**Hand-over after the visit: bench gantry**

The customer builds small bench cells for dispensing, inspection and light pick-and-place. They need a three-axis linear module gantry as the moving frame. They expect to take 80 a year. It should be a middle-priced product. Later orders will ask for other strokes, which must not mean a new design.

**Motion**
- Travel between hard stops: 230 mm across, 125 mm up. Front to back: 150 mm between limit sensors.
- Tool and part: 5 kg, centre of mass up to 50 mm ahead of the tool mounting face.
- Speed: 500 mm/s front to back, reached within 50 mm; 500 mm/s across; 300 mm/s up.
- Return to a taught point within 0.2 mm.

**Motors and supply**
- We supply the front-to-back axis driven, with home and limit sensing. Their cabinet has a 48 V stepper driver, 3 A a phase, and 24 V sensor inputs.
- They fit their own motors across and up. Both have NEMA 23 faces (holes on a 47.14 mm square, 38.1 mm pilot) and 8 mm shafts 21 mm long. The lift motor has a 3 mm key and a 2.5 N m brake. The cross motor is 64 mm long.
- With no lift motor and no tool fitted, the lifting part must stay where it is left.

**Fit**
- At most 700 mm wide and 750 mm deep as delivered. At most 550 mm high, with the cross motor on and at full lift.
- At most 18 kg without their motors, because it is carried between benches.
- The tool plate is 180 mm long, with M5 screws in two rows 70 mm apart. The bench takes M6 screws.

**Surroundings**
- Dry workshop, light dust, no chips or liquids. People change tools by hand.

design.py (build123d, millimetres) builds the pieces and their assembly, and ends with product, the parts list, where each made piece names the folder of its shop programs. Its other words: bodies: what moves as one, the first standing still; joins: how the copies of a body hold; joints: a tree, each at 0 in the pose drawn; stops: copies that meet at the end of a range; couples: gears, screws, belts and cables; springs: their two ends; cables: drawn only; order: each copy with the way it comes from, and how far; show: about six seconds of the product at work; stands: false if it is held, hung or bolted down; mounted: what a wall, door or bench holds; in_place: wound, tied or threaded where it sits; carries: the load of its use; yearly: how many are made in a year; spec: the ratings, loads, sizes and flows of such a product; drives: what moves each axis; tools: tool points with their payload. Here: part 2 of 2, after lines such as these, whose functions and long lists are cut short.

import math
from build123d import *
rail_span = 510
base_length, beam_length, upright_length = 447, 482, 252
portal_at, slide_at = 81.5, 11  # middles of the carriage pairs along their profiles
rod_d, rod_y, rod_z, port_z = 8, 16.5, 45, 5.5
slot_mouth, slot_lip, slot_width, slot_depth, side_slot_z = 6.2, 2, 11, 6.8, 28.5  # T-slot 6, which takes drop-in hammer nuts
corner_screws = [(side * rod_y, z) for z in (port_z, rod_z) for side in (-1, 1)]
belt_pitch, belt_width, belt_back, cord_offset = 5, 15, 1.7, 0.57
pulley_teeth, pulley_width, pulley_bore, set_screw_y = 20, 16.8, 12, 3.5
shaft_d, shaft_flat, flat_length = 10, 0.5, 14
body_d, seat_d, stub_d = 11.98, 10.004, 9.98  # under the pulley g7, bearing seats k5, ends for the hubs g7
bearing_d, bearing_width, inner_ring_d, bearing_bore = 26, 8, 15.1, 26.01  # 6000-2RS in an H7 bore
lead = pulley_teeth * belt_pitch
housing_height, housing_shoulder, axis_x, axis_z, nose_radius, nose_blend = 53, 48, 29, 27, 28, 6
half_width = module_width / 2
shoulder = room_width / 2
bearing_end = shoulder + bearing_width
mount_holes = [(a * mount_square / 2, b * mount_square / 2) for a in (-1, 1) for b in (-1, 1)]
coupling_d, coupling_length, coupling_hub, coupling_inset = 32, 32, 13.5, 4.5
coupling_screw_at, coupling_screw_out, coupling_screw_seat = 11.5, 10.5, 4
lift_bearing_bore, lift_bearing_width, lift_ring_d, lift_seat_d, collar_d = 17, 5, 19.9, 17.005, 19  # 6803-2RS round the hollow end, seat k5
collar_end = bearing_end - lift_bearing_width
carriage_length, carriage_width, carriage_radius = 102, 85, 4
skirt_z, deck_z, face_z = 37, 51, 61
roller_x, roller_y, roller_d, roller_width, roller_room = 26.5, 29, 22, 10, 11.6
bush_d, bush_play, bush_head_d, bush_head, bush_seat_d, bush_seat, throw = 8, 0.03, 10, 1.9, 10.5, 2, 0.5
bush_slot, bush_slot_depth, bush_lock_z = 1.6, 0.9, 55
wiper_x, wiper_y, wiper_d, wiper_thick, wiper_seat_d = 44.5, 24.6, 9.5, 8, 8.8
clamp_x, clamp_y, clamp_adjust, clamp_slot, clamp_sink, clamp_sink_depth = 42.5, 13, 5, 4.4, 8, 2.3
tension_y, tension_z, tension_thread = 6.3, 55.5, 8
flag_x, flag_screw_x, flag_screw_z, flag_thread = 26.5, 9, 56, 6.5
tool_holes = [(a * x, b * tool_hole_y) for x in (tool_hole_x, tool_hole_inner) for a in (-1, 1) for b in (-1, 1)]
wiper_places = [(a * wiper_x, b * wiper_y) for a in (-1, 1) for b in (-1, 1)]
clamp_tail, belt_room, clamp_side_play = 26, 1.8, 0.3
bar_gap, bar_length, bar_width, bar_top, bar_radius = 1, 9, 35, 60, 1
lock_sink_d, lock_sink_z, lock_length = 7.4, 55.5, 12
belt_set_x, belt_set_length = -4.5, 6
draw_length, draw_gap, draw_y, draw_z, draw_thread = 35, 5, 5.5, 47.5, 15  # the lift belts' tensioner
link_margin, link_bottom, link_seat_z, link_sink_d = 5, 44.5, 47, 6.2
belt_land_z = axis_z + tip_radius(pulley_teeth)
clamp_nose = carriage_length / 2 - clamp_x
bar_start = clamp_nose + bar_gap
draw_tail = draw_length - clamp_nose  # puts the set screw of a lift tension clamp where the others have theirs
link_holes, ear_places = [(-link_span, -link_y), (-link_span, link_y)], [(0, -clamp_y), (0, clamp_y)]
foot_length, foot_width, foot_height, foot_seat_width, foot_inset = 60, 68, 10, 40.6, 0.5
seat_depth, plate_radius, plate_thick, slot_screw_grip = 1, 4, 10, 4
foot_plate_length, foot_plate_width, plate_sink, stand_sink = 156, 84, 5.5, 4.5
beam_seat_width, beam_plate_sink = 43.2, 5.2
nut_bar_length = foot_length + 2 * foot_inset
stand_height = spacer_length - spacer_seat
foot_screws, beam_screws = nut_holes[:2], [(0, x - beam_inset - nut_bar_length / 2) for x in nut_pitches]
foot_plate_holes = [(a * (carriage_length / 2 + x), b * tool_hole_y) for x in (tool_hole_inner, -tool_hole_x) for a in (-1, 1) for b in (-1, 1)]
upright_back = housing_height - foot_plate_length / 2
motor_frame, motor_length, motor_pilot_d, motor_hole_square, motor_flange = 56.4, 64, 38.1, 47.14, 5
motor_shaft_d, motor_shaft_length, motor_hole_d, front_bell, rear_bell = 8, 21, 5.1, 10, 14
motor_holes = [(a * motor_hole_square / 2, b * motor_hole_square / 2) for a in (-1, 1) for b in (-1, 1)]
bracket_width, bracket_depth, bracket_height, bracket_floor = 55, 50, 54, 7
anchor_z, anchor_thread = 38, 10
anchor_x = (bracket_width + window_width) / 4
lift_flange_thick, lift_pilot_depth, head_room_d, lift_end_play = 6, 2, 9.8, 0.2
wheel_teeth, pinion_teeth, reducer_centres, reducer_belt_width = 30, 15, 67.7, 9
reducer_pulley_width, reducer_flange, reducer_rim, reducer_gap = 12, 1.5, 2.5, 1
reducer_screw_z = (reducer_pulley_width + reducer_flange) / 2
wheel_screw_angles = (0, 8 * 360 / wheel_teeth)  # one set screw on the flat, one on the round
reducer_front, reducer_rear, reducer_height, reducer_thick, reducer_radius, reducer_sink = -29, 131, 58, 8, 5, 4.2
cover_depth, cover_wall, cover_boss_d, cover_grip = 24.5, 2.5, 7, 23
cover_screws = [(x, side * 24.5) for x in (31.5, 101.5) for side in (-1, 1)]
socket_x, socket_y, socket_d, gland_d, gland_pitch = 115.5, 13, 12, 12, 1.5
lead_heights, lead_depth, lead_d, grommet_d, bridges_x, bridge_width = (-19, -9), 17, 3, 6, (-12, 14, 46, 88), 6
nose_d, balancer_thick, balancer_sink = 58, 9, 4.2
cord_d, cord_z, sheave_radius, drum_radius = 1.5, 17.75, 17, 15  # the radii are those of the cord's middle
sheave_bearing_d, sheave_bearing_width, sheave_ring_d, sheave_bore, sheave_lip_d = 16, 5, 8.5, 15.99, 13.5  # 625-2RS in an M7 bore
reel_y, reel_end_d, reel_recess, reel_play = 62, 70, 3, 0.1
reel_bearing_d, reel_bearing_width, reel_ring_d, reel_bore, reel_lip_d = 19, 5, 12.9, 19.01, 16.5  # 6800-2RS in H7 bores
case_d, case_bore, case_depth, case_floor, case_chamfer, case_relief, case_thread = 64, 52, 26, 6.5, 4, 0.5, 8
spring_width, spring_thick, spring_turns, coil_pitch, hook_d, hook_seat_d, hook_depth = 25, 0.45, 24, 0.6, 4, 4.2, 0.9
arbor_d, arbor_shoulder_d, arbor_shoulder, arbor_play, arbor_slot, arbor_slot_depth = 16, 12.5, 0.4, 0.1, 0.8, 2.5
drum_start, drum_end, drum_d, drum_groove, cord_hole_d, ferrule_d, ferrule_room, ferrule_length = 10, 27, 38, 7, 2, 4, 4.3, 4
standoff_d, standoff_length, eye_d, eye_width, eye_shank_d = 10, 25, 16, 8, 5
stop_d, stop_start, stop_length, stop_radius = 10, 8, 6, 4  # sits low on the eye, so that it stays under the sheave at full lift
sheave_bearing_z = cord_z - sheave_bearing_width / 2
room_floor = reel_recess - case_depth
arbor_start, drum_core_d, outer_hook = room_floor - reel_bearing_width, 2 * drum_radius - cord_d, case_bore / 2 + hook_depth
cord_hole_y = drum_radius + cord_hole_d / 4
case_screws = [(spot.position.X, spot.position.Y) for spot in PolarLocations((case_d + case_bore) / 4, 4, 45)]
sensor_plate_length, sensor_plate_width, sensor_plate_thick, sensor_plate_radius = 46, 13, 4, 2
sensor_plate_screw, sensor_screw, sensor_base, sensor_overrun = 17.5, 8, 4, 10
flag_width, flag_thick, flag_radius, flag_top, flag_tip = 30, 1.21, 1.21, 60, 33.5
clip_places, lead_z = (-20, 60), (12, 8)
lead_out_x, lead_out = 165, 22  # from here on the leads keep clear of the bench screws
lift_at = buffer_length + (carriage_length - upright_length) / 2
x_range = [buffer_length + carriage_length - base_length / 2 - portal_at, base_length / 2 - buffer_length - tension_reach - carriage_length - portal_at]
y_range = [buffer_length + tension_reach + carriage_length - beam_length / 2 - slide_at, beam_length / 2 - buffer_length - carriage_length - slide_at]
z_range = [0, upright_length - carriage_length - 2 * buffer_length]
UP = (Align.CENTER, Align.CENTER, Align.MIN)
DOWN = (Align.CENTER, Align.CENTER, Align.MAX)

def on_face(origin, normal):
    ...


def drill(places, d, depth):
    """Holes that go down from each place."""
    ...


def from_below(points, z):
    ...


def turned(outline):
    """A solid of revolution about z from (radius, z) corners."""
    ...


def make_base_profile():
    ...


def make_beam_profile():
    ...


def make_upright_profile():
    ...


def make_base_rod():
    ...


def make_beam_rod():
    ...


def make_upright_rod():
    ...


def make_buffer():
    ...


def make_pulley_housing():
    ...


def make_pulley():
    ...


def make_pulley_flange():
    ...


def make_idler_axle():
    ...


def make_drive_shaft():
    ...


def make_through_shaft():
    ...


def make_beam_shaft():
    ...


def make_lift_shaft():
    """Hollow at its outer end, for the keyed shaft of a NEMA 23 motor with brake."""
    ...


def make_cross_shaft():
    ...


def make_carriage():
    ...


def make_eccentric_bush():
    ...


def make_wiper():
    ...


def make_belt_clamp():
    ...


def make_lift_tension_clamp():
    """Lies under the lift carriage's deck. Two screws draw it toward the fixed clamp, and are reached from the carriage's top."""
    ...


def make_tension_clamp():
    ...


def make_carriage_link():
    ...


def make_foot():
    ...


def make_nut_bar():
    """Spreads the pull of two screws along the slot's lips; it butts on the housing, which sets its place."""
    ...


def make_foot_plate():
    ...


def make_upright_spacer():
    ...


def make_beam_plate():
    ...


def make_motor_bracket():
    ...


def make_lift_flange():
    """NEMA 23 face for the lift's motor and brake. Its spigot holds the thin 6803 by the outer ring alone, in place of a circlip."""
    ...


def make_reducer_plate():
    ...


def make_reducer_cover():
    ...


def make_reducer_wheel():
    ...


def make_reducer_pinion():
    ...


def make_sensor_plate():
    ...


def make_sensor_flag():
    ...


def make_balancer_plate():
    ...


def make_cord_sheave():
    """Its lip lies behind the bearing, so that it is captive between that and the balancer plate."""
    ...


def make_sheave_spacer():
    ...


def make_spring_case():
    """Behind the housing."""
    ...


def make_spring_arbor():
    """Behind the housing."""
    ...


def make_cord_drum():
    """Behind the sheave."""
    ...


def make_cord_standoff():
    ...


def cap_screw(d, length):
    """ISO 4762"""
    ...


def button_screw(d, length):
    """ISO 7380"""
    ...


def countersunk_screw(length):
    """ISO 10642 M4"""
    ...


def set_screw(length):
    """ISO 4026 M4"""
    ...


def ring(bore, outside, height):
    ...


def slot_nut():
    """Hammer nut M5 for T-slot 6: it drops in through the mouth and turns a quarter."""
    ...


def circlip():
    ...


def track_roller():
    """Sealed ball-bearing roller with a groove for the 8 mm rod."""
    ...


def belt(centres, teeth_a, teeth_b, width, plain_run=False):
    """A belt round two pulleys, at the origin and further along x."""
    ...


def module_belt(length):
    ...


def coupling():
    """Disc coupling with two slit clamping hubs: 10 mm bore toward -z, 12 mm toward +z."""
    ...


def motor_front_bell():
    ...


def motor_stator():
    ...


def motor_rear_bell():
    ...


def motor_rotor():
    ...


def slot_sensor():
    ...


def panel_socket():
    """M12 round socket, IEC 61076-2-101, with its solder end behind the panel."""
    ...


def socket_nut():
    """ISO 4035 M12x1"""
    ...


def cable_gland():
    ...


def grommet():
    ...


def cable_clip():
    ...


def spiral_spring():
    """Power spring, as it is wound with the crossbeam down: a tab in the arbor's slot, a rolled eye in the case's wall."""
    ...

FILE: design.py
def cord_eye():
    """Rod end, swaged on the cord."""
    with BuildPart() as eye:
        turned([(2, -eye_width / 2), (3.5, -eye_width / 2), (4.8, -2.6), (5.4, -2.6), (5.4, -3), (eye_d / 2, -3), (eye_d / 2, 3), (5.4, 3), (5.4, 2.6), (4.8, 2.6), (3.5, eye_width / 2), (2, eye_width / 2)])
        with Locations(on_face((stop_start + stop_length - 1.5, 0, 0), (1, 0, 0))):
            Cylinder(eye_shank_d / 2, stop_length, align=DOWN)
    return eye.part


def cord_stop():
    with BuildPart() as stop:
        Cylinder(stop_d / 2, stop_length, align=UP)
        fillet(stop.edges().sort_by(Axis.Z)[-1], stop_radius)
        drill([(0, 0, stop_length)], cord_d + 0.1, stop_length)
        drill(from_below([(0, 0)], 0), eye_shank_d - 0.4, stop_length - 1.5)
    return stop.part


# Places. Modules: left rail, right rail, crossbeam, left upright, right upright


def frame(origin, x_dir, z_dir):
    return Location(Plane(origin, x_dir, z_dir))


def point(place, x=0, y=0, z=0):
    return [round(v, 3) for v in (place * Pos(x, y, z)).position]


def way(place, x, y, z):
    return [round(v, 3) for v in (place * Pos(x, y, z)).position - place.position]


TURN, FLIP = Rot(0, 0, 180), Rot(180, 0, 0)
upright_y = portal_at + upright_back
upright_z = foot_height + face_z + plate_thick + stand_height + housing_shoulder + upright_length / 2
modules = [*[frame((side * rail_span / 2, 0, foot_height), (0, 1, 0), (0, 0, 1)) for side in (-1, 1)],
           frame((0, upright_y - face_z - plate_thick, upright_z + lift_at), (1, 0, 0), (0, -1, 0)),
           *[frame((side * rail_span / 2, upright_y, upright_z), (0, 0, 1), (0, -1, 0)) for side in (-1, 1)]]
lengths = [base_length, base_length, beam_length, upright_length, upright_length]
rails, beam, uprights = modules[:2], modules[2], modules[3:]

# The five drive ends, then the five idler ends; an axle's z lies along its shaft, its x toward the set screws
ends = [module * turn * Pos(length / 2, 0, 0) for turn in (Pos(), TURN) for module, length in zip(modules, lengths)]
axles = [end * frame((axis_x, 0, axis_z), (-1, 0, 0), (0, 1, 0)) for end in ends]
LIFT = 3  # the end that takes the lift's motor
bearings = [*[axle * Pos(0, 0, -bearing_end) for axle in axles], *[axle * Pos(0, 0, shoulder) for e, axle in enumerate(axles) if e != LIFT]]
couplings = [axles[e] * turn * Pos(0, 0, half_width + coupling_inset + coupling_length / 2) for e, turn in ((0, FLIP), (1, Pos()), (3, FLIP), (4, Pos()))]

# The fixed rollers lie on the outer side of rails and uprights
carriages = [*[rail * Pos(portal_at + k * carriage_length / 2, 0, 0) * turn for rail, turn in zip(rails, (Pos(), TURN)) for k in (-1, 1)],
             *[beam * Pos(slide_at + k * carriage_length / 2, 0, 0) for k in (-1, 1)],
             *[upright * Pos(lift_at, 0, 0) * turn for upright, turn in zip(uprights, (Pos(), TURN))]]
rollers = [carriage * Pos(end * x, y, rod_z) for carriage in carriages for x, y in ((roller_x, roller_y), (roller_x - throw, -roller_y)) for end in (-1, 1)]
pair = carriage_length / 2
tension_clamps = [*[rail * Pos(portal_at + pair + clamp_x, 0, 0) for rail in rails], beam * Pos(slide_at - pair - clamp_x, 0, 0) * TURN]
fixed_clamps = [*[rail * Pos(portal_at - pair - clamp_x, 0, 0) * TURN for rail in rails], beam * Pos(slide_at + pair + clamp_x, 0, 0),
                *[upright * Pos(lift_at - clamp_x, 0, 0) * TURN for upright in uprights]]
lift_clamps = [clamp * TURN * Pos(clamp_tail + draw_gap + draw_tail, 0, 0) for clamp in fixed_clamps[3:]]
link = beam * Pos(slide_at + pair - clamp_x, 0, 0)

feet = [rail * Pos(end * (base_length / 2 - foot_length / 2 - foot_inset), 0, -foot_height) for rail in rails for end in (-1, 1)]
foot_plates = [rail * Pos(portal_at, 0, face_z) for rail in rails]
beam_plates = [carriage * Pos(0, 0, face_z) for carriage in carriages[6:]]
flag = carriages[3] * Pos(flag_x, 0, 0)
bracket = ends[2] * frame((axis_x, half_width, axis_z), (1, 0, 0), (0, 1, 0))
lift_flange = axles[LIFT] * Pos(0, 0, half_width)
reducer = ends[1] * frame((axis_x, -half_width, axis_z), (1, 0, 0), (0, -1, 0))
motor = reducer * Pos(reducer_centres, 0, 0)
cover = reducer * Pos(0, 0, reducer_thick)
wheel = cover * Pos(0, 0, reducer_gap) * TURN
wheel_screws = [wheel * Rot(0, 0, angle) for angle in wheel_screw_angles]
pinion = cover * Pos(reducer_centres, 0, reducer_gap + reducer_pulley_width + 0.5) * FLIP
sockets = [cover * Pos(socket_x, y, cover_depth) for y in (socket_y, -socket_y)]
balancer = axles[4] * FLIP * Pos(0, 0, half_width)
reel = balancer * Pos(0, reel_y, 0)
reel_bearings = [reel * Pos(0, 0, z) for z in (arbor_start, reel_recess)]
anchor = bracket * frame((anchor_x, bracket_depth / 2, anchor_z), (0, 0, 1), (0, 1, 0))
eye = anchor * Pos(0, 0, standoff_length + eye_width / 2)
rail_side = rails[1] * frame((0, -half_width, 0), (1, 0, 0), (0, -1, 0))
# The sensors trip 25 before the buffers; the loaded portal stops in 21 from full speed
sensor_plates = [rail_side * Pos(portal_at + pair - flag_x + travel, side_slot_z, 0) for travel in (x_range[1] - sensor_overrun, x_range[0] + sensor_overrun)]

nut_bars = [module * Pos(end * (length - nut_bar_length) / 2, 0, slot_lip) * FLIP for module, length in zip(modules[:3], lengths) for end in (-1, 1)]

# Faces of the profiles at which a screw enters a nut bar or a slot nut
slot_places = [*[foot * Pos(x, y, foot_height) * FLIP for foot in feet for x, y in foot_screws],
               *[plate * Pos(x, y, plate_thick) * FLIP for plate in beam_plates for x, y in beam_screws],
               *[plate * Pos(x, 0, 0) for plate in sensor_plates for x in (-sensor_plate_screw, sensor_plate_screw)]]
slot_nuts = [place * Pos(0, 0, -slot_lip) for place in slot_places[-4:]]

if __name__ == "__main__":
    def copies(part, places):
        return [place * part for place in places]

    def rod_places(module):
        return [module * frame((0, y, rod_z), (0, 1, 0), (1, 0, 0)) for y in (-rod_y, rod_y)]

    def belt_place(m):
        return modules[m] * frame((-lengths[m] / 2 - axis_x, 0, axis_z), (1, 0, 0), (0, -1, 0))

    def corner_places(end, x):
        return [end * frame((x, y, z), (0, 1, 0), (1, 0, 0)) for y, z in corner_screws]

    assembly = Compound(children=[
        *copies(make_base_profile(), rails),  # Base profile
        beam * make_beam_profile(),  # Beam profile-1
        *copies(make_upright_profile(), uprights),  # Upright profile
        *copies(make_base_rod(), [place for rail in rails for place in rod_places(rail)]),  # Base rod
        *copies(make_beam_rod(), rod_places(beam)),  # Beam rod
        *copies(make_upright_rod(), [place for upright in uprights for place in rod_places(upright)]),  # Upright rod
        *copies(module_belt(base_length), [belt_place(0), belt_place(1)]),  # Base belt
        belt_place(2) * module_belt(beam_length),  # Beam belt-1
        *copies(module_belt(upright_length), [belt_place(3), belt_place(4)]),  # Upright belt
        *copies(make_buffer(), [end * frame((0, y, rod_z), (0, -1, 0), (-1, 0, 0)) for end in ends for y in (-rod_y, rod_y)]),  # Buffer
        *copies(make_pulley_housing(), ends),  # Pulley housing
        *copies(cap_screw(4, 60), [place for end in ends[:8] for place in corner_places(end, housing_shoulder)]),  # Housing screw
        *copies(ring(shaft_d, inner_ring_d, bearing_width), bearings),  # Bearing inner ring
        *copies(ring(inner_ring_d + 0.1, bearing_d, bearing_width), bearings),  # Bearing outer ring
        axles[LIFT] * Pos(0, 0, collar_end) * ring(lift_bearing_bore, lift_ring_d, lift_bearing_width),  # Lift bearing inner ring-1
        axles[LIFT] * Pos(0, 0, collar_end) * ring(lift_ring_d + 0.1, bearing_d, lift_bearing_width),  # Lift bearing outer ring-1
        *copies(circlip(), [axle * Pos(0, 0, bearing_end + 0.05) for e, axle in enumerate(axles) if e != LIFT]),  # Circlip
        *copies(make_pulley(), axles),  # Pulley
        *copies(make_pulley_flange(), [axle * Pos(0, 0, pulley_width / 2) for axle in axles]),  # Pulley flange
        *copies(set_screw(6), [axle * on_face((pulley_bore / 2 - shaft_flat + 6, 0, z), (1, 0, 0)) for axle in axles for z in (-set_screw_y, set_screw_y)]),  # Pulley set screw, thread lock
        *copies(make_idler_axle(), axles[5:]),  # Idler axle
        *copies(make_drive_shaft(), [axles[0] * FLIP, axles[4]]),  # Drive shaft
        axles[1] * make_through_shaft(),  # Through shaft-1
        axles[2] * make_beam_shaft(),  # Beam shaft-1
        axles[LIFT] * make_lift_shaft(),  # Lift shaft-1
        *copies(make_cross_shaft(), [axles[e] * Pos(0, 0, rail_span / 2) for e in (1, 4)]),  # Cross shaft
        *copies(coupling(), couplings),  # Coupling
        *copies(cap_screw(3, 12), [place * on_face((coupling_screw_out, -coupling_screw_seat, end * coupling_screw_at), (0, -1, 0)) for place in couplings for end in (-1, 1)]),  # Coupling screw
        *copies(make_carriage(), carriages),  # Carriage
        *copies(make_eccentric_bush(), [carriage * Pos(x, -roller_y, face_z) * turn for carriage in carriages for x, turn in ((-roller_x, Pos()), (roller_x, TURN))]),  # Eccentric bush
        *copies(set_screw(8), [carriage * on_face((x, -roller_y - (bush_d - bush_play) / 2 - 8, bush_lock_z), (0, -1, 0)) for carriage in carriages for x in (-roller_x, roller_x)]),  # Bush set screw, thread lock
        *copies(track_roller(), rollers),  # Roller
        *copies(ring(5.3, 10, 1), [roller * Pos(0, 0, roller_width / 2) for roller in rollers]),  # Roller washer
        *copies(button_screw(5, 20), [roller * FLIP * Pos(0, 0, roller_width / 2) for roller in rollers]),  # Roller screw, thread lock
        *copies(make_wiper(), [carriage * Pos(x, y, deck_z - wiper_thick) for carriage in carriages for x, y in wiper_places]),  # Wiper
        *copies(make_belt_clamp(), fixed_clamps),  # Belt clamp
        *copies(make_tension_clamp(), tension_clamps),  # Tension clamp
        *copies(make_lift_tension_clamp(), lift_clamps),  # Lift tension clamp
        *copies(cap_screw(3, 50), [clamp * on_face((clamp_nose, y, draw_z), (1, 0, 0)) for clamp in lift_clamps for y in (-draw_y, draw_y)]),  # Draw screw, thread lock
        *copies(set_screw(belt_set_length), [clamp * Pos(belt_set_x, 0, belt_land_z + belt_back + belt_set_length) for clamp in (*fixed_clamps, *lift_clamps)]),  # Belt set screw, thread lock
        link * make_carriage_link(),  # Carriage link-1
        *copies(button_screw(4, 8), [clamp * Pos(0, y, face_z - clamp_sink_depth) for clamp in (*fixed_clamps, *tension_clamps, link) for y in (-clamp_y, clamp_y)]),  # Clamp screw, thread lock
        *copies(button_screw(3, 16), [clamp * on_face((bar_start + bar_length, y, tension_z), (1, 0, 0)) for clamp in tension_clamps for y in (-tension_y, tension_y)]),  # Tension screw, thread lock
        *copies(cap_screw(4, lock_length), [clamp * Pos(bar_start + bar_length / 2, 0, belt_land_z + belt_back + lock_length) for clamp in tension_clamps]),  # Belt lock screw, thread lock
        *copies(button_screw(3, 10), [link * Pos(x, y, link_seat_z) * FLIP for x, y in link_holes]),  # Link screw, thread lock
        *copies(make_foot(), feet),  # Foot
        *copies(make_nut_bar(), nut_bars),  # Nut bar
        *copies(slot_nut(), slot_nuts),  # Slot nut
        *copies(cap_screw(5, 10), [place * Pos(0, 0, slot_screw_grip) for place in slot_places]),  # Slot screw, thread lock
        *copies(make_foot_plate(), foot_plates),  # Foot plate
        *copies(make_upright_spacer(), [place for end in ends[8:] for place in corner_places(end, housing_shoulder)]),  # Upright spacer
        *copies(cap_screw(4, 75), [place for end in ends[8:] for place in corner_places(end, housing_shoulder + stand_height + plate_thick - stand_sink)]),  # Upright screw
        *copies(cap_screw(5, 14), [plate * Pos(x, y, plate_thick - plate_sink) for plate in foot_plates for x, y in foot_plate_holes]),  # Foot plate screw
        *copies(make_beam_plate(), beam_plates),  # Beam plate
        *copies(cap_screw(5, 16), [plate * Pos(x, y, plate_thick + seat_depth - beam_plate_sink) for plate in beam_plates for x, y in tool_holes[:4]]),  # Beam plate screw
        bracket * make_motor_bracket(),  # Motor bracket-1
        *copies(button_screw(4, 16), [bracket * Pos(x, y, bracket_floor) for x, y in mount_holes]),  # Bracket screw
        lift_flange * make_lift_flange(),  # Lift flange-1
        *copies(countersunk_screw(12), [lift_flange * Pos(x, y, lift_flange_thick - lift_pilot_depth - 0.12) for x, y in mount_holes]),  # Lift flange screw
        reducer * make_reducer_plate(),  # Reducer plate-1
        *copies(cap_screw(4, 12), [reducer * Pos(x, y, reducer_thick - reducer_sink) for x, y in mount_holes]),  # Reducer screw
        motor * motor_front_bell(),  # Stepper front bell-1
        motor * motor_stator(),  # Stepper stator-1
        motor * motor_rear_bell(),  # Stepper rear bell-1
        motor * motor_rotor(),  # Stepper rotor-1
        *copies(cap_screw(4, 12), [motor * Pos(x, y, -motor_flange) * FLIP for x, y in motor_holes]),  # Stepper screw, thread lock
        wheel * make_reducer_wheel(),  # Reducer wheel-1
        pinion * make_reducer_pinion(),  # Reducer pinion-1
        *copies(set_screw(12), [place * on_face((seat + 12, 0, reducer_screw_z), (1, 0, 0)) for place, seat in zip(wheel_screws, (shaft_d / 2 - shaft_flat, stub_d / 2))]),  # Wheel set screw, thread lock
        pinion * on_face((motor_shaft_d / 2 - shaft_flat + 5, 0, reducer_screw_z), (1, 0, 0)) * set_screw(5),  # Pinion set screw, thread lock-1
        cover * Pos(0, 0, reducer_gap + reducer_pulley_width / 2 + 0.25) * belt(reducer_centres, wheel_teeth, pinion_teeth, reducer_belt_width),  # Reducer belt-1
        cover * make_reducer_cover(),  # Reducer cover-1
        *copies(cap_screw(3, 30), [cover * Pos(x, y, cover_grip) for x, y in cover_screws]),  # Cover screw, thread lock
        reducer * Pos(socket_x, socket_y, 0) * FLIP * cable_gland(),  # Cable gland-1
        sockets[0] * panel_socket(),  # Motor socket-1
        sockets[1] * panel_socket(),  # Sensor socket-1
        *copies(socket_nut(), [socket * Pos(0, 0, -cover_wall) * FLIP for socket in sockets]),  # Socket nut
        *copies(grommet(), [cover * on_face((reducer_front, y, lead_depth), (-1, 0, 0)) for y in lead_heights]),  # Grommet
        *copies(make_sensor_plate(), sensor_plates),  # Sensor plate
        sensor_plates[0] * Pos(0, 0, sensor_plate_thick) * slot_sensor(),  # Home sensor-1
        sensor_plates[1] * Pos(0, 0, sensor_plate_thick) * slot_sensor(),  # Limit sensor-1
        *copies(button_screw(3, 8), [plate * Pos(x, 0, sensor_plate_thick + sensor_base) for plate in sensor_plates for x in (-sensor_screw, sensor_screw)]),  # Sensor screw
        flag * make_sensor_flag(),  # Sensor flag-1
        *copies(button_screw(3, 6), [flag * on_face((x, carriage_width / 2 + flag_thick, flag_screw_z), (0, 1, 0)) for x in (-flag_screw_x, flag_screw_x)]),  # Flag screw
        *copies(cable_clip(), [rail_side * Pos(x, lead_z[0], 0) for x in clip_places]),  # Cable clip
        balancer * make_balancer_plate(),  # Balancer plate-1
        *copies(cap_screw(4, 12), [balancer * Pos(x, y, balancer_thick - balancer_sink) for x, y in mount_holes]),  # Balancer screw
        balancer * Pos(0, 0, balancer_thick) * make_sheave_spacer(),  # Sheave spacer-1
        balancer * Pos(0, 0, sheave_bearing_z) * ring(5, sheave_ring_d, sheave_bearing_width),  # Sheave bearing inner ring-1
        balancer * Pos(0, 0, sheave_bearing_z) * ring(sheave_ring_d + 0.1, sheave_bearing_d, sheave_bearing_width),  # Sheave bearing outer ring-1
        balancer * make_cord_sheave(),  # Cord sheave-1
        balancer * Pos(0, 0, sheave_bearing_z + sheave_bearing_width) * cap_screw(5, 20),  # Sheave screw, thread lock-1
        reel * make_spring_case(),  # Spring case-1
        *copies(cap_screw(3, 12), [reel * Pos(x, y, balancer_thick) for x, y in case_screws]),  # Case screw
        *copies(ring(shaft_d, reel_ring_d, reel_bearing_width), reel_bearings),  # Reel bearing inner ring
        *copies(ring(reel_ring_d + 0.1, reel_bearing_d, reel_bearing_width), reel_bearings),  # Reel bearing outer ring
        reel * make_spring_arbor(),  # Spring arbor-1
        reel * Pos(0, 0, room_floor + (case_depth - spring_width) / 2) * spiral_spring(),  # Balancer spring-1
        reel * make_cord_drum(),  # Cord drum-1
        reel * on_face((shaft_d / 2 - shaft_flat + 8, 0, cord_z), (1, 0, 0)) * set_screw(8),  # Drum set screw, thread lock-1
        reel * Pos(0, cord_hole_y, drum_end - ferrule_length) * ring(cord_d, ferrule_d, ferrule_length),  # Cord ferrule-1
        anchor * make_cord_standoff(),  # Cord standoff-1
        eye * cord_eye(),  # Cord eye-1
        eye * on_face((stop_start, 0, 0), (1, 0, 0)) * cord_stop(),  # Cord stop-1
        eye * Pos(0, 0, eye_width / 2) * cap_screw(4, 40),  # Anchor screw, thread lock-1
    ])


def made(name, material, finish, **more):
    return {name: {"folder": name.lower().replace(" ", "_"), "material": material, "finish": finish, **more}}


def named(name):
    """Screws that turn, shake or hold a setting go in with thread lock."""
    locked = ("Roller", "Clamp", "Tension", "Draw", "Belt lock", "Link", "Slot", "Stepper", "Cover", "Anchor", "Sheave",
              "Pulley set", "Bush set", "Belt set", "Wheel set", "Pinion set", "Drum set")
    return f"{name}, thread lock" if name in [f"{kind} screw" for kind in locked] else name


def bought(name, sold_as, **more):
    return {named(name): {"bought": sold_as, **more}}


def screw(name, standard):
    return bought(name, standard, finish="stainless steel")


def thread(male, d, pitch, start, end):
    return {"male": male, "d": d, "pitch": pitch, "from": list(start), "to": list(end)}


def some(name, unit, count=1):
    """The copies of a piece that belong to the unit with that number, when each unit has so many."""
    return [f"{named(name)}-{unit * count + k + 1}" for k in range(count)]


def every(name, count):
    return some(name, 0, count)


def of_module(kind, m, count=1):
    family, unit = (("Base", 0), ("Base", 1), ("Beam", 0), ("Upright", 0), ("Upright", 1))[m]
    return some(f"{family} {kind}", unit, count)


ALUMINIUM, EXTRUDED, FREE_CUTTING = "aluminium 6061-T6", "aluminium 6063-T6", "free-cutting steel 11SMnPb30"
BLACK, CHAMPAGNE = "#38322f anodised", "#c4ad98 anodised"
STEPPER = "NEMA 23 stepper motor 57 x 64, 1.5 N m, 3 A"
shafts = ["Drive shaft-1", "Through shaft-1", "Beam shaft-1", "Lift shaft-1", "Drive shaft-2", *every("Idler axle", 5)]
carriages_of = [(0, 1), (2, 3), (4, 5), (6,), (7,)]


def rings(kind, e):
    """The inner or the outer rings in a pulley housing: the one at the lip, and the one at the circlip."""
    return [f"Bearing {kind} ring-{e + 1}", f"Lift bearing {kind} ring-1" if e == LIFT else f"Bearing {kind} ring-{len(ends) + e + (e < LIFT)}"]


def retainer(e):
    """What shuts a pulley housing's bore behind the second bearing."""
    return ["Lift flange-1"] if e == LIFT else some("Circlip", e - (e > LIFT))


def turning(e):
    """What turns in a pulley housing."""
    return [shafts[e], *some("Pulley", e), *some("Pulley flange", e), *some("Pulley set screw", e, 2), *rings("inner", e)]


def standing(m):
    """What stands still in a module."""
    names = [*of_module("profile", m), *of_module("rod", m, 2), *of_module("belt", m)]
    for e in (m, m + 5):
        names += [*some("Pulley housing", e), *some("Buffer", e, 2), *rings("outer", e), *retainer(e), *(some("Housing screw", e, 4) if e < 8 else [])]
    return names


def rolling(m):
    """A module's carriages, with all that is on them before they are rolled on."""
    counts = {"Carriage": 1, "Eccentric bush": 2, "Bush set screw": 2, "Roller": 4, "Roller washer": 4, "Roller screw": 4, "Wiper": 4}
    return [name for c in carriages_of[m] for piece, count in counts.items() for name in some(piece, c, count)]


def fixed_end(m):
    return [*some("Belt clamp", m), *some("Belt set screw", m), *some("Clamp screw", m, 2)]


def riding(m):
    """What a module's belt moves."""
    if m < 3:
        return [*rolling(m), *fixed_end(m), *some("Tension clamp", m), *some("Clamp screw", m + 5, 2), *some("Tension screw", m, 2), *some("Belt lock screw", m)]
    return [*rolling(m), *fixed_end(m), *some("Lift tension clamp", m - 3), *some("Belt set screw", m + 2), *some("Draw screw", m - 3, 2)]


def shaft_line(k):
    return [*some("Cross shaft", k), *some("Coupling", k, 2), *some("Coupling screw", k, 4)]


def put(names, place, direction, travel):
    return {"put": [names] if isinstance(names, str) else names, "from": way(place, *direction), "travel": travel}


def first(name):
    return {"put": [name]}


WORLD, PLUS_X, MINUS_X, PLUS_Y, MINUS_Y, PLUS_Z, MINUS_Z = Pos(), (1, 0, 0), (-1, 0, 0), (0, 1, 0), (0, -1, 0), (0, 0, 1), (0, 0, -1)


def end_group(e):
    """Each bearing is pressed by the ring that is tight: the second onto the shaft, and the shaft into the first, which is backed through the lip."""
    place, (lip_bearing, clip_bearing) = axles[e], [list(both) for both in zip(rings("inner", e), rings("outer", e))]
    pulley = {"group": f"pulley {e + 1}", "steps": [first(some("Pulley", e)[0]), put(some("Pulley flange", e), place, PLUS_Z, 5)]}
    shaft = {"group": f"shaft {e + 1}", "steps": [first(shafts[e]), put(clip_bearing, place, PLUS_Z, 40)]}
    return {"group": f"end {e + 1}", "steps": [
        first(some("Pulley housing", e)[0]), put(lip_bearing, place, PLUS_Z, 45), pulley, put(f"@pulley {e + 1}", place, PLUS_X, 50),
        shaft, put(f"@shaft {e + 1}", place, PLUS_Z, 75), put(retainer(e), place, PLUS_Z, 32),
        *([put(every("Lift flange screw", 4), place, PLUS_Z, 18)] if e == LIFT else []), put(some("Pulley set screw", e, 2), place, PLUS_X, 30)]}


def carriage_steps(c):
    place = carriages[c]
    return [first(some("Carriage", c)[0]), put(some("Eccentric bush", c, 2), place, PLUS_Z, 12), put(some("Bush set screw", c, 2), place, MINUS_Y, 12),
            put(some("Roller washer", c, 4), place, MINUS_Z, 16), put(some("Roller", c, 4), place, MINUS_Z, 16), put(some("Roller screw", c, 4), place, MINUS_Z, 26),
            put(some("Wiper", c, 4), place, MINUS_Z, 16)]


def clamp_steps(clamp, lock, place, slide, pushed=()):
    """A clamp goes onto the lifted end of the threaded belt, is locked, laid into the profile's channel, and slid into the carriage's end.
    Where a housing is too near, the carriages are pushed aside, and are rolled back over it."""
    group = {"group": f"locked {clamp.lower()}", "steps": [first(clamp), put(lock, place, PLUS_Z, 18)]}
    moves = {"from": way(place, *PLUS_Z), "travel": 30, "aside": {name: way(place, -slide, 0, 0) for name in pushed}} if pushed else {"path": [way(place, slide, 0, 0), way(place, 0, 0, 30)]}
    return [group, {"put": ["@" + group["group"]], **moves}]


def belt_clamp_steps(m):
    clamp, lock, *screws = fixed_end(m)
    if m > 2:
        place = lift_clamps[m - 3]
        return [*clamp_steps(clamp, lock, fixed_clamps[m], 40, rolling(m)), put(screws, fixed_clamps[m], PLUS_Z, 12),
                *clamp_steps(*some("Lift tension clamp", m - 3), *some("Belt set screw", m + 2), place, 70), put(some("Draw screw", m - 3, 2), place, PLUS_X, 80)]
    place = tension_clamps[m]
    return [*clamp_steps(*some("Tension clamp", m), *some("Belt lock screw", m), place, 40, rolling(m) if m < 2 else ()), *clamp_steps(clamp, lock, fixed_clamps[m], 40),
            put(screws + some("Clamp screw", m + 5, 2), place, PLUS_Z, 12), put(some("Tension screw", m, 2), place, PLUS_X, 18)]


def slider_groups(m):
    """The carriages of a module, ready to roll on."""
    if m == 2:
        right = {"group": "right tool carriage", "steps": carriage_steps(5)}
        return [{"group": "tool slide", "steps": [*carriage_steps(4), put("Carriage link-1", beam, MINUS_Z, 22), put(every("Link screw", 2), beam, MINUS_Z, 20),
                                                  right, put("@right tool carriage", beam, PLUS_Z, 26), put(some("Clamp screw", 8, 2), beam, PLUS_Z, 12)]}]
    return [{"group": f"carriage {c + 1}", "steps": carriage_steps(c)} for c in carriages_of[m]]


def module_group(m, name):
    module, length = modules[m], lengths[m]
    # The rods slide into their open seats, whose lips are then rolled onto them
    steps = [first(of_module("profile", m)[0]), put(of_module("rod", m, 2), module, PLUS_X, length + 10)]
    if m < 3:
        steps += [put(name, module, heading, nut_bar_length + 5) for name, heading in zip(some("Nut bar", m, 2), (MINUS_X, PLUS_X))]
    for group in slider_groups(m):
        steps += [group, put("@" + group["group"], module, PLUS_X, length)]
    for e in (m, m + 5):
        steps += [put(some("Buffer", e, 2), ends[e], PLUS_X, 10), end_group(e), put(f"@end {e + 1}", ends[e], PLUS_X, 20)]
        if e < 8:
            steps += [put(some("Housing screw", e, 4), ends[e], PLUS_X, 65)]
        else:
            steps += [{"group": f"stand {e - 7}", "steps": [first(some("Foot plate", e - 8)[0]), put(some("Upright spacer", e - 8, 4), ends[e], MINUS_X, 5)]},
                      put(f"@stand {e - 7}", ends[e], PLUS_X, 15), put(some("Upright screw", e - 8, 4), ends[e], PLUS_X, 80)]
    steps += [{"put": of_module("belt", m), "in_place": "threaded"}, *belt_clamp_steps(m)]
    if m < 2:
        steps += [put(some("Foot", m, 2), module, MINUS_Z, 10), put(some("Slot screw", m, 4), module, MINUS_Z, 18)]
    if m == 2:
        steps += [put(every("Beam plate", 2), module, MINUS_Z, 10), put(some("Slot screw", 2, 4), module, MINUS_Z, 18)]
    return {"group": name, "steps": steps}


def shaft_line_steps(k, module):
    """A cross shaft goes on the left module, the right module slides onto it, and the hubs are clamped."""
    left, right = some("Coupling", k, 2)
    return [put(left, WORLD, PLUS_X, 20), put(some("Cross shaft", k), WORLD, PLUS_X, 20), put(right, WORLD, PLUS_X, 20), put(module, WORLD, PLUS_X, 30),
            *[put(some("Coupling screw", c, 2), couplings[c], MINUS_Y, 25) for c in (2 * k, 2 * k + 1)]]


def balancer_group():
    """The spring goes in slack, from its keeper ring. It is wound once the cord is anchored, by turning the case before its screws go in."""
    near, far = [[f"Reel bearing inner ring-{k}", f"Reel bearing outer ring-{k}"] for k in (1, 2)]
    arbor = {"group": "arbor", "steps": [first("Spring arbor-1"), put("Balancer spring-1", reel, MINUS_Z, 35), put(near, reel, MINUS_Z, 8), put(far, reel, PLUS_Z, 26)]}
    drum = {"group": "drum", "steps": [first("Cord drum-1"), put("Cord ferrule-1", reel, PLUS_Z, 6)]}
    return {"group": "balancer", "steps": [first("Spring case-1"), arbor, put("@arbor", reel, PLUS_Z, 35), put("Balancer plate-1", reel, PLUS_Z, 30),
                                           drum, put("@drum", reel, PLUS_Z, 20), put(every("Drum set screw", 1), reel, PLUS_X, 18)]}


def sheave_group():
    return {"group": "sheave", "steps": [first("Cord sheave-1"), put(["Sheave bearing inner ring-1", "Sheave bearing outer ring-1"], balancer, PLUS_Z, 14)]}


def drop_in(k):
    """A hammer nut goes in through the slot's mouth, and is turned across it."""
    place = slot_nuts[k]
    return {**put(some("Slot nut", k), place, PLUS_Z, 8), "turn": {"at": point(place), "axis": way(place, *PLUS_Z), "angle": 90}}

def hinge(name, on, place):
    return {"name": name, "type": "hinge", "on": on, "moves": name, "at": point(place), "axis": way(place, *PLUS_Z)}


def idler_hinge(name, on, m):
    return hinge(name, on, axles[m + 5] * FLIP)


def belt_couple(follows, drive, between, m, ratio=1):
    return {"follows": follows, "drive": drive, "ratio": ratio, "between": between, "belt": of_module("belt", m)[0]}


def balancer_cord():
    """From its ferrule a turn and a quarter round the drum, over the sheave, and plumb down to the crossbeam."""
    def on_wheel(body, place, angle, radius, z):
        spot = place * Rot(0, 0, angle)
        return [body, point(spot, radius, 0, z), way(spot, *PLUS_Y)]

    return {"d": cord_d, "finish": "stainless steel", "through": [
        ["reel", point(reel, 0, cord_hole_y, drum_end - ferrule_length), way(reel, *MINUS_Z)],
        *[on_wheel("reel", reel, angle, drum_radius, cord_z + cord_d * (540 - angle) / 360) for angle in range(135, 540, 45)],
        on_wheel("portal", reel, 180, drum_radius, cord_z), *[on_wheel("portal", balancer, angle, sheave_radius, cord_z) for angle in (180, 225, 270)],
        ["crossbeam", point(eye, stop_start + stop_length), [0, 0, -1]]]}


def sensor_lead(k):
    """From a sensor down and along the rail, through a grommet and the cover's bridges to the sensor socket."""
    plate, height, low = sensor_plates[k], lead_heights[1 - k], lead_z[k]
    start, out = plate.position.Y, sensor_plate_thick + sensor_base / 2
    return {"d": lead_d, "finish": "black rubber", "through": [
        ["base", point(plate, 0, -sensor_plate_width / 2, out), [0, 0, -1]],
        ["base", point(rail_side, start + 12, lead_z[0] - 1, out), [0, 1, 0]],
        *([["base", point(rail_side, x, lead_z[0], out - 1), [0, 1, 0]] for x in clip_places] + [["base", point(rail_side, sensor_plates[0].position.Y, low - 2, out), [0, 1, 0]]] if k else []),
        ["base", point(rail_side, lead_out_x, low, lead_out), [0, 1, 0]],
        ["base", point(cover, reducer_front - 4, height, lead_depth), [0, 1, 0]],
        ["base", point(cover, bridges_x[-1] + bridge_width, height, lead_depth), [0, 1, 0]],
        ["base", point(sockets[1], -4, 1.5 - 3 * k, -11.5), [0, 1, 0]]]}


product = {
    "name": "Three-axis belt gantry robot",
    "yearly": 80,
    "pieces": {
        **made("Base profile", EXTRUDED, CHAMPAGNE, set=True), **made("Beam profile", EXTRUDED, CHAMPAGNE, set=True), **made("Upright profile", EXTRUDED, CHAMPAGNE, set=True),
        **made("Base rod", "hardened shaft steel", "chrome"), **made("Beam rod", "hardened shaft steel", "chrome"), **made("Upright rod", "hardened shaft steel", "chrome"),
        **made("Buffer", "TPU", "#1e8fe0 plastic"), **made("Pulley housing", ALUMINIUM, BLACK), **made("Pulley", ALUMINIUM, "aluminium"), **made("Pulley flange", ALUMINIUM, "aluminium"),
        **made("Idler axle", "steel C45", "blackened steel"), **made("Drive shaft", "steel C45", "steel"), **made("Through shaft", "steel C45", "steel"), **made("Beam shaft", "steel C45", "steel"),
        **made("Lift shaft", "steel C45", "steel"), **made("Lift flange", ALUMINIUM, BLACK), **made("Lift tension clamp", FREE_CUTTING, "blackened steel"),
        **made("Nut bar", FREE_CUTTING, "blackened steel"),
        **made("Cross shaft", "hardened shaft steel", "chrome"), **made("Carriage", ALUMINIUM, BLACK), **made("Eccentric bush", "stainless steel 303", "stainless steel"),
        **made("Wiper", "felt", "felt"), **made("Belt clamp", FREE_CUTTING, "blackened steel"), **made("Tension clamp", FREE_CUTTING, "blackened steel"),
        **made("Carriage link", FREE_CUTTING, "blackened steel"), **made("Foot", ALUMINIUM, BLACK), **made("Foot plate", ALUMINIUM, BLACK),
        **made("Upright spacer", "stainless steel 303", "stainless steel"), **made("Beam plate", ALUMINIUM, BLACK), **made("Motor bracket", ALUMINIUM, BLACK),
        **made("Reducer plate", ALUMINIUM, BLACK), **made("Reducer cover", "PA12", "black plastic"), **made("Reducer wheel", ALUMINIUM, "aluminium"),
        **made("Reducer pinion", ALUMINIUM, "aluminium"), **made("Sensor plate", ALUMINIUM, "#1e8fe0 anodised"), **made("Sensor flag", "stainless steel 304", "stainless steel"),
        **made("Balancer plate", ALUMINIUM, BLACK), **made("Spring case", ALUMINIUM, BLACK), **made("Spring arbor", "steel C45", "steel"), **made("Cord drum", ALUMINIUM, "aluminium"),
        **made("Cord sheave", ALUMINIUM, "aluminium"), **made("Sheave spacer", "stainless steel 303", "stainless steel"), **made("Cord standoff", "stainless steel 303", "stainless steel"),
        **bought("Base belt", "timing belt HTD 5M, 15 wide, polyurethane with steel cords, open, 975 long", material="TPU", finish="black rubber", grams=59),
        **bought("Beam belt", "timing belt HTD 5M, 15 wide, polyurethane with steel cords, open, 1045 long", material="TPU", finish="black rubber", grams=63),
        **bought("Upright belt", "timing belt HTD 5M, 15 wide, polyurethane with steel cords, open, 715 long", material="TPU", finish="black rubber", grams=43),
        **bought("Reducer belt", "timing belt HTD 250-5M, 9 wide", material="rubber CR", finish="black rubber", grams=9),
        **bought("Bearing inner ring", "BEARING 6000"), **bought("Bearing outer ring", "BEARING 6000", finish="blackened steel"),
        **bought("Lift bearing inner ring", "BEARING 6803"), **bought("Lift bearing outer ring", "BEARING 6803", finish="blackened steel"),
        **bought("Reel bearing inner ring", "BEARING 6800"), **bought("Reel bearing outer ring", "BEARING 6800"),
        **bought("Sheave bearing inner ring", "BEARING 625"), **bought("Sheave bearing outer ring", "BEARING 625"),
        **bought("Circlip", "circlip for bores DIN 472 26 x 1.2", material="spring steel", finish="blackened steel", grams=1.6, flexible=True),
        **bought("Roller", "U-groove track roller bearing 5 x 22 x 10 for 8 mm rod, sealed", material="bearing steel 100Cr6", finish="steel", grams=18),
        **bought("Coupling", "clamping disc coupling 32 x 32, bores 10 and 12, 6 N m", material=ALUMINIUM, finish="#4f7a34 anodised", grams=52,
                 threads=[thread(False, 3, 0.5, (coupling_screw_out, 0.5, z), (coupling_screw_out, 11, z)) for z in (-coupling_screw_at, coupling_screw_at)]),
        **bought("Slot nut", "hammer nut M5 for T-slot 6", material="mild steel S235", finish="zinc steel", grams=1.2, threads=[thread(False, 5, 0.8, (0, 0, 0), (0, 0, -4))]),
        **bought("Stepper front bell", STEPPER, material="aluminium A380", finish="aluminium", grams=85),
        **bought("Stepper stator", STEPPER, material="electrical steel M400-50A", finish="black paint", grams=440),
        **bought("Stepper rear bell", STEPPER, material="aluminium A380", finish="aluminium", grams=95),
        **bought("Stepper rotor", STEPPER, material="steel C45", finish="steel", grams=250),
        **bought("Home sensor", "slot photo sensor, 5 mm gap, 24 V 35 mA, with lead", material="PBT-GF30", finish="black plastic", grams=4),
        **bought("Limit sensor", "slot photo sensor, 5 mm gap, 24 V 35 mA, with lead", material="PBT-GF30", finish="black plastic", grams=4),
        **bought("Motor socket", "M12 panel connector, 4 pins, T-coded, 63 V 12 A", material="brass C360", finish="chrome", grams=14, threads=[thread(True, socket_d, 1, (0, 0, 0), (0, 0, -9))]),
        **bought("Sensor socket", "M12 panel connector, 4 pins, A-coded, 250 V 4 A", material="brass C360", finish="chrome", grams=14, threads=[thread(True, socket_d, 1, (0, 0, 0), (0, 0, -9))]),
        **bought("Socket nut", "ISO4035 M12x1"), **bought("Cable gland", "GLAND M12", finish="black plastic"),
        **bought("Grommet", "cable grommet 3 x 6", material="rubber EPDM", finish="black rubber", grams=0.2),
        **bought("Cable clip", "self-adhesive cable clip", material="PA6", finish="black plastic", grams=0.5),
        # 0.10 N m a turn, or 6.8 N on the cord. Wound 7.25 turns it pulls 49 N below and 39 N on top, for a crossbeam of 44 N (875 MPa).
        # With a Y motor the case is turned 1.25 turns further (1030 MPa), which leaves 1.4 turns to solid.
        **bought("Balancer spring", "power spring 25 x 0.45 x 2400, 0.85 N m at 8.5 turns", material="spring steel", finish="blackened steel", grams=214, flexible=True),
        **bought("Cord eye", "rod end, 4 mm bore, swaged on 1.5 mm steel cord 7 x 19", material="stainless steel 304", finish="stainless steel", grams=13),
        **bought("Cord stop", "rubber cord stop 10 x 6", material="rubber NBR", finish="black rubber", grams=0.4),
        **bought("Cord ferrule", "swaged end stop 4 x 4 for 1.5 mm cord", material="copper", finish="copper", grams=0.4),
        **screw("Housing screw", "ISO4762 M4x60"), **screw("Upright screw", "ISO4762 M4x75"), **screw("Coupling screw", "ISO4762 M3x12"), **screw("Roller screw", "ISO7380 M5x20"),
        **screw("Roller washer", "ISO7089 M5"), **screw("Clamp screw", "ISO7380 M4x8"), **screw("Tension screw", "ISO7380 M3x16"), **screw("Belt lock screw", "ISO4762 M4x12"),
        **screw("Link screw", "ISO7380 M3x10"), **screw("Slot screw", "ISO4762 M5x10"), **screw("Beam plate screw", "ISO4762 M5x16"), **screw("Bracket screw", "ISO7380 M4x16"),
        **screw("Reducer screw", "ISO4762 M4x12"), **screw("Stepper screw", "ISO4762 M4x12"), **screw("Cover screw", "ISO4762 M3x30"), **screw("Sensor screw", "ISO7380 M3x8"),
        **screw("Flag screw", "ISO7380 M3x6"), **screw("Case screw", "ISO4762 M3x12"), **screw("Anchor screw", "ISO4762 M4x40"), **screw("Balancer screw", "ISO4762 M4x12"),
        **screw("Sheave screw", "ISO4762 M5x20"), **screw("Lift flange screw", "ISO10642 M4x12"), **screw("Draw screw", "ISO4762 M3x50"),
        **bought("Foot plate screw", "ISO4762 M5x14", finish="blackened steel"), **bought("Pulley set screw", "ISO4026 M4x6"), **bought("Wheel set screw", "ISO4026 M4x12"),
        **bought("Pinion set screw", "ISO4026 M4x5"), **bought("Drum set screw", "ISO4026 M4x8"), **bought("Bush set screw", "ISO4026 M4x8"),
        **bought("Belt set screw", "ISO4026 M4x6")},
    "bodies": {
        "base": standing(0) + standing(1),
        "portal": [*riding(0), *riding(1), *standing(3), *standing(4), *every("Foot plate", 2), *every("Upright spacer", 8), *every("Upright screw", 8), *every("Foot plate screw", 16),
                   "Sensor flag-1", *every("Flag screw", 2), *every("Lift flange screw", 4), "Balancer plate-1", *every("Balancer screw", 4),
                   "Spring case-1", *every("Case screw", 4), "Balancer spring-1", *every("Reel bearing outer ring", 2), "Sheave spacer-1", "Sheave bearing inner ring-1", *every("Sheave screw", 1)],
        "crossbeam": [*riding(3), *riding(4), *standing(2), *every("Beam plate", 2), *every("Beam plate screw", 8), *some("Nut bar", 2, 2), *some("Slot screw", 2, 4),
                      "Motor bracket-1", *every("Bracket screw", 4), "Cord standoff-1", "Cord eye-1", "Cord stop-1", *every("Anchor screw", 1)],
        "tool slide": [*riding(2), "Carriage link-1", *some("Clamp screw", 8, 2), *every("Link screw", 2)],
        "x shaft": [*turning(0), *turning(1), *shaft_line(0), "Reducer wheel-1", *every("Wheel set screw", 2)],
        "x rotor": ["Stepper rotor-1", "Reducer pinion-1", *every("Pinion set screw", 1)],
        "z shaft": [*turning(3), *turning(4), *shaft_line(1)],
        "reel": ["Spring arbor-1", *every("Reel bearing inner ring", 2), "Cord drum-1", *every("Drum set screw", 1), "Cord ferrule-1"],
        "sheave": ["Cord sheave-1", "Sheave bearing outer ring-1"],
        "y shaft": turning(2),
        "x idler left": turning(5), "x idler right": turning(6), "y idler": turning(7), "z idler left": turning(8), "z idler right": turning(9)},
    "joins": [
        *[[wiper, f"Carriage-{c + 1}", "press"] for c in range(len(carriages)) for wiper in some("Wiper", c, 4)],
        *[[rod, *of_module("profile", m), "crimp"] for m in range(len(modules)) for rod in of_module("rod", m, 2)],
        *[[name, shafts[e], "press"] for e in range(len(ends)) for name in rings("inner", e)],
        *[[*some("Pulley flange", e), *some("Pulley", e), "press"] for e in range(len(ends))],
        *[[name, "Spring arbor-1", "press"] for name in every("Reel bearing inner ring", 2)],
        ["Sheave bearing outer ring-1", "Cord sheave-1", "press"],
        *[[f"Coupling-{c + 1}", name, "clamp"] for c, e in enumerate((0, 1, 3, 4)) for name in (shafts[e], f"Cross shaft-{c // 2 + 1}")],
        *[[clip, "Base profile-2", "glue"] for clip in every("Cable clip", 2)],
        ["Cord stop-1", "Cord eye-1", "press"]],
    "joints": [
        {"name": "x", "type": "slide", "on": "base", "moves": "portal", "at": [0, portal_at, foot_height + rod_z], "axis": [0, 1, 0], "range": x_range},
        {"name": "z", "type": "slide", "on": "portal", "moves": "crossbeam", "at": [0, upright_y - rod_z, upright_z + lift_at], "axis": [0, 0, 1], "range": z_range},
        {"name": "y", "type": "slide", "on": "crossbeam", "moves": "tool slide", "at": point(beam, slide_at, 0, rod_z), "axis": [1, 0, 0], "range": y_range},
        hinge("x shaft", "base", axles[1]), hinge("x rotor", "base", motor * FLIP), idler_hinge("x idler left", "base", 0), idler_hinge("x idler right", "base", 1),
        hinge("z shaft", "portal", axles[4]), idler_hinge("z idler left", "portal", 3), idler_hinge("z idler right", "portal", 4),
        hinge("reel", "portal", reel), hinge("sheave", "portal", balancer),
        hinge("y shaft", "crossbeam", axles[2]), idler_hinge("y idler", "crossbeam", 2)],
    "stops": [
        {"joint": "x", "at": x_range[0], "between": ["Carriage-1", "Buffer-11"]}, {"joint": "x", "at": x_range[1], "between": ["Tension clamp-1", "Buffer-1"]},
        {"joint": "y", "at": y_range[0], "between": ["Tension clamp-3", "Buffer-15"]}, {"joint": "y", "at": y_range[1], "between": ["Carriage-6", "Buffer-5"]},
        {"joint": "z", "at": z_range[0], "between": ["Carriage-7", "Buffer-17"]}, {"joint": "z", "at": z_range[1], "between": ["Carriage-7", "Buffer-7"]}],
    "couples": [
        belt_couple("x shaft", "x", ["Pulley-2", "Tension clamp-2"], 1, ratio=360 / lead),
        belt_couple("x idler left", "x shaft", ["Pulley-6", "Pulley-1"], 0), belt_couple("x idler right", "x shaft", ["Pulley-7", "Pulley-2"], 1),
        {"follows": "x rotor", "drive": "x shaft", "ratio": wheel_teeth / pinion_teeth, "between": ["Reducer pinion-1", "Reducer wheel-1"], "belt": "Reducer belt-1"},
        belt_couple("z shaft", "z", ["Pulley-5", "Belt clamp-5"], 4, ratio=360 / lead),
        {"follows": "reel", "drive": "z", "ratio": -math.degrees(1 / drum_radius), "cable": True},
        belt_couple("z idler left", "z shaft", ["Pulley-9", "Pulley-4"], 3), belt_couple("z idler right", "z shaft", ["Pulley-10", "Pulley-5"], 4),
        belt_couple("y shaft", "y", ["Pulley-3", "Tension clamp-3"], 2, ratio=360 / lead), belt_couple("y idler", "y shaft", ["Pulley-8", "Pulley-3"], 2)],
    # 0.8 N m at 600 rpm through 2 : 1 and the 31.8 mm pulley
    "drives": [{"joint": "x", "by": ["Stepper stator-1", "Stepper rotor-1"], "rated": 100, "peak": 160, "speed": 500, "brake": False}],
    "tools": [{"on": "Carriage-5", "at": point(beam, slide_at - 1, 0, face_z), "payload_kg": 5}],
    "carries": [{"on": ["Carriage-5", "Carriage-6"], "newtons": 50}],
    "springs": [{"copy": "Balancer spring-1", "from": ["portal", point(reel, -outer_hook, 0, room_floor + case_depth / 2)],
                 "to": ["reel", point(reel, (arbor_d - arbor_slot_depth) / 2, 0, room_floor + case_depth / 2)]}],
    # The controller, its supplies and the emergency stop stand in a cabinet of their own.
    # 48 V, 3 A a phase: the cabinet's stepper driver, which the emergency stop cuts off -> motor socket -> four-core lead through the gland -> X stepper.
    # 24 V, 0.1 A: the cabinet's sensor supply and two inputs -> sensor socket -> two three-core leads -> home sensor and limit sensor.
    # The buyer fits and wires the Y motor, and the Z motor with a spring-applied brake of 2.5 N m; the balancer leaves them the payload's 0.8 N m.
    "cables": [
        {"d": 5, "finish": "black rubber", "through": [["base", point(motor, motor_frame / 2, socket_y, rear_bell / 2 - motor_length), [0, 1, 0]],
                                                       ["base", point(reducer, socket_x, socket_y, -36), [1, 0, 0]], ["base", point(cover, socket_x, socket_y, 0), [1, 0, 0]]]},
        {"d": 1.5, "finish": "black rubber", "through": [["base", point(cover, socket_x + x, socket_y + y, z), way(cover, *heading)] for x, y, z, heading in (
            (0, 0, 0, PLUS_Z), (-6, 0, 5, MINUS_X), (-14, -9, 5, MINUS_Y), (-5, -16, 5, PLUS_X), (9, -9, 5, PLUS_Y), (5, 0, 6.5, MINUS_X), (0, 0, 11.5, PLUS_Z))]},
        sensor_lead(0), sensor_lead(1), balancer_cord()],
    "order": [
        module_group(0, "left rail"), module_group(1, "right rail"), module_group(3, "left upright"), module_group(4, "right upright"), module_group(2, "crossbeam"),
        first("@left rail"), *shaft_line_steps(0, "@right rail"),
        put("@left upright", WORLD, PLUS_Z, 30), put(some("Foot plate screw", 0, 8), WORLD, PLUS_Z, 22),
        *shaft_line_steps(1, "@right upright"), put(some("Foot plate screw", 1, 8), WORLD, PLUS_Z, 22),
        # The base belts are tensioned now that the foot plates tie each pair of carriages
        put("@crossbeam", WORLD, MINUS_Y, 40), put(every("Beam plate screw", 8), WORLD, MINUS_Y, 24),
        put("Motor bracket-1", WORLD, PLUS_Z, 30), put(every("Bracket screw", 4), WORLD, PLUS_Z, 18),
        put("Reducer plate-1", WORLD, PLUS_X, 30), put(every("Reducer screw", 4), WORLD, PLUS_X, 18),
        put(["Stepper front bell-1", "Stepper stator-1", "Stepper rear bell-1", "Stepper rotor-1"], WORLD, MINUS_X, 25), put(every("Stepper screw", 4), WORLD, MINUS_X, 75),
        put("Cable gland-1", WORLD, MINUS_X, 10), put("Reducer wheel-1", WORLD, PLUS_X, 22), *[put(name, place, PLUS_X, 22) for name, place in zip(every("Wheel set screw", 2), wheel_screws)],
        # The endless belt is hooked behind the pinion's flange, rolled onto the wheel, and tensioned before the stepper's screws are tightened
        put("Reducer pinion-1", WORLD, PLUS_X, 16), put(every("Pinion set screw", 1), pinion, PLUS_X, 10), {"put": ["Reducer belt-1"], "in_place": "threaded"},
        *[drop_in(k) for k in range(len(slot_nuts))],
        put(every("Sensor plate", 2), WORLD, PLUS_X, 30), put(some("Slot screw", 3, 4), WORLD, PLUS_X, 30), put(["Home sensor-1", "Limit sensor-1"], WORLD, PLUS_X, 30),
        put(every("Sensor screw", 4), WORLD, PLUS_X, 30), put("Sensor flag-1", WORLD, PLUS_X, 15), put(every("Flag screw", 2), WORLD, PLUS_X, 10), put(every("Cable clip", 2), WORLD, PLUS_X, 30),
        {"group": "cover", "steps": [first("Reducer cover-1"), put(["Motor socket-1", "Sensor socket-1"], WORLD, PLUS_X, 16), put(every("Socket nut", 2), WORLD, MINUS_X, 25),
                                     put(every("Grommet", 2), WORLD, MINUS_Y, 6)]},
        put("@cover", WORLD, PLUS_X, 25), put(every("Cover screw", 4), WORLD, PLUS_X, 32),
        balancer_group(), put("@balancer", WORLD, PLUS_X, 10), put(every("Balancer screw", 4), WORLD, PLUS_X, 18),
        put("Sheave spacer-1", WORLD, PLUS_X, 10), sheave_group(), put("@sheave", WORLD, PLUS_X, 15), put(every("Sheave screw", 1), WORLD, PLUS_X, 30),
        put("Cord standoff-1", WORLD, PLUS_Y, 20), put("Cord eye-1", WORLD, PLUS_Y, 20), put("Cord stop-1", WORLD, PLUS_Z, 12), put(every("Anchor screw", 1), WORLD, PLUS_Y, 42),
        put(every("Case screw", 4), WORLD, PLUS_X, 15)],
    "show": [{"move": {"z": 100, "x": -80}, "seconds": 1}, {"move": {"x": -170, "y": -125}, "seconds": 1}, {"move": {"z": 5}, "seconds": 0.7}, {"move": {"z": 130}, "seconds": 0.7},
             {"move": {"x": -5, "y": 115}, "seconds": 1.4}, {"move": {"z": 5}, "seconds": 0.7}, {"move": {"x": 0, "y": 0, "z": 0}, "seconds": 0.8}],
    "stands": False,
    "mounted": every("Foot", 4),
    "spec": {"grams": 15500, "volts": 48, "watts": 100, "mates": [["Motor bracket-1", "NEMA 23"], ["Lift flange-1", "NEMA 23"]]},
}
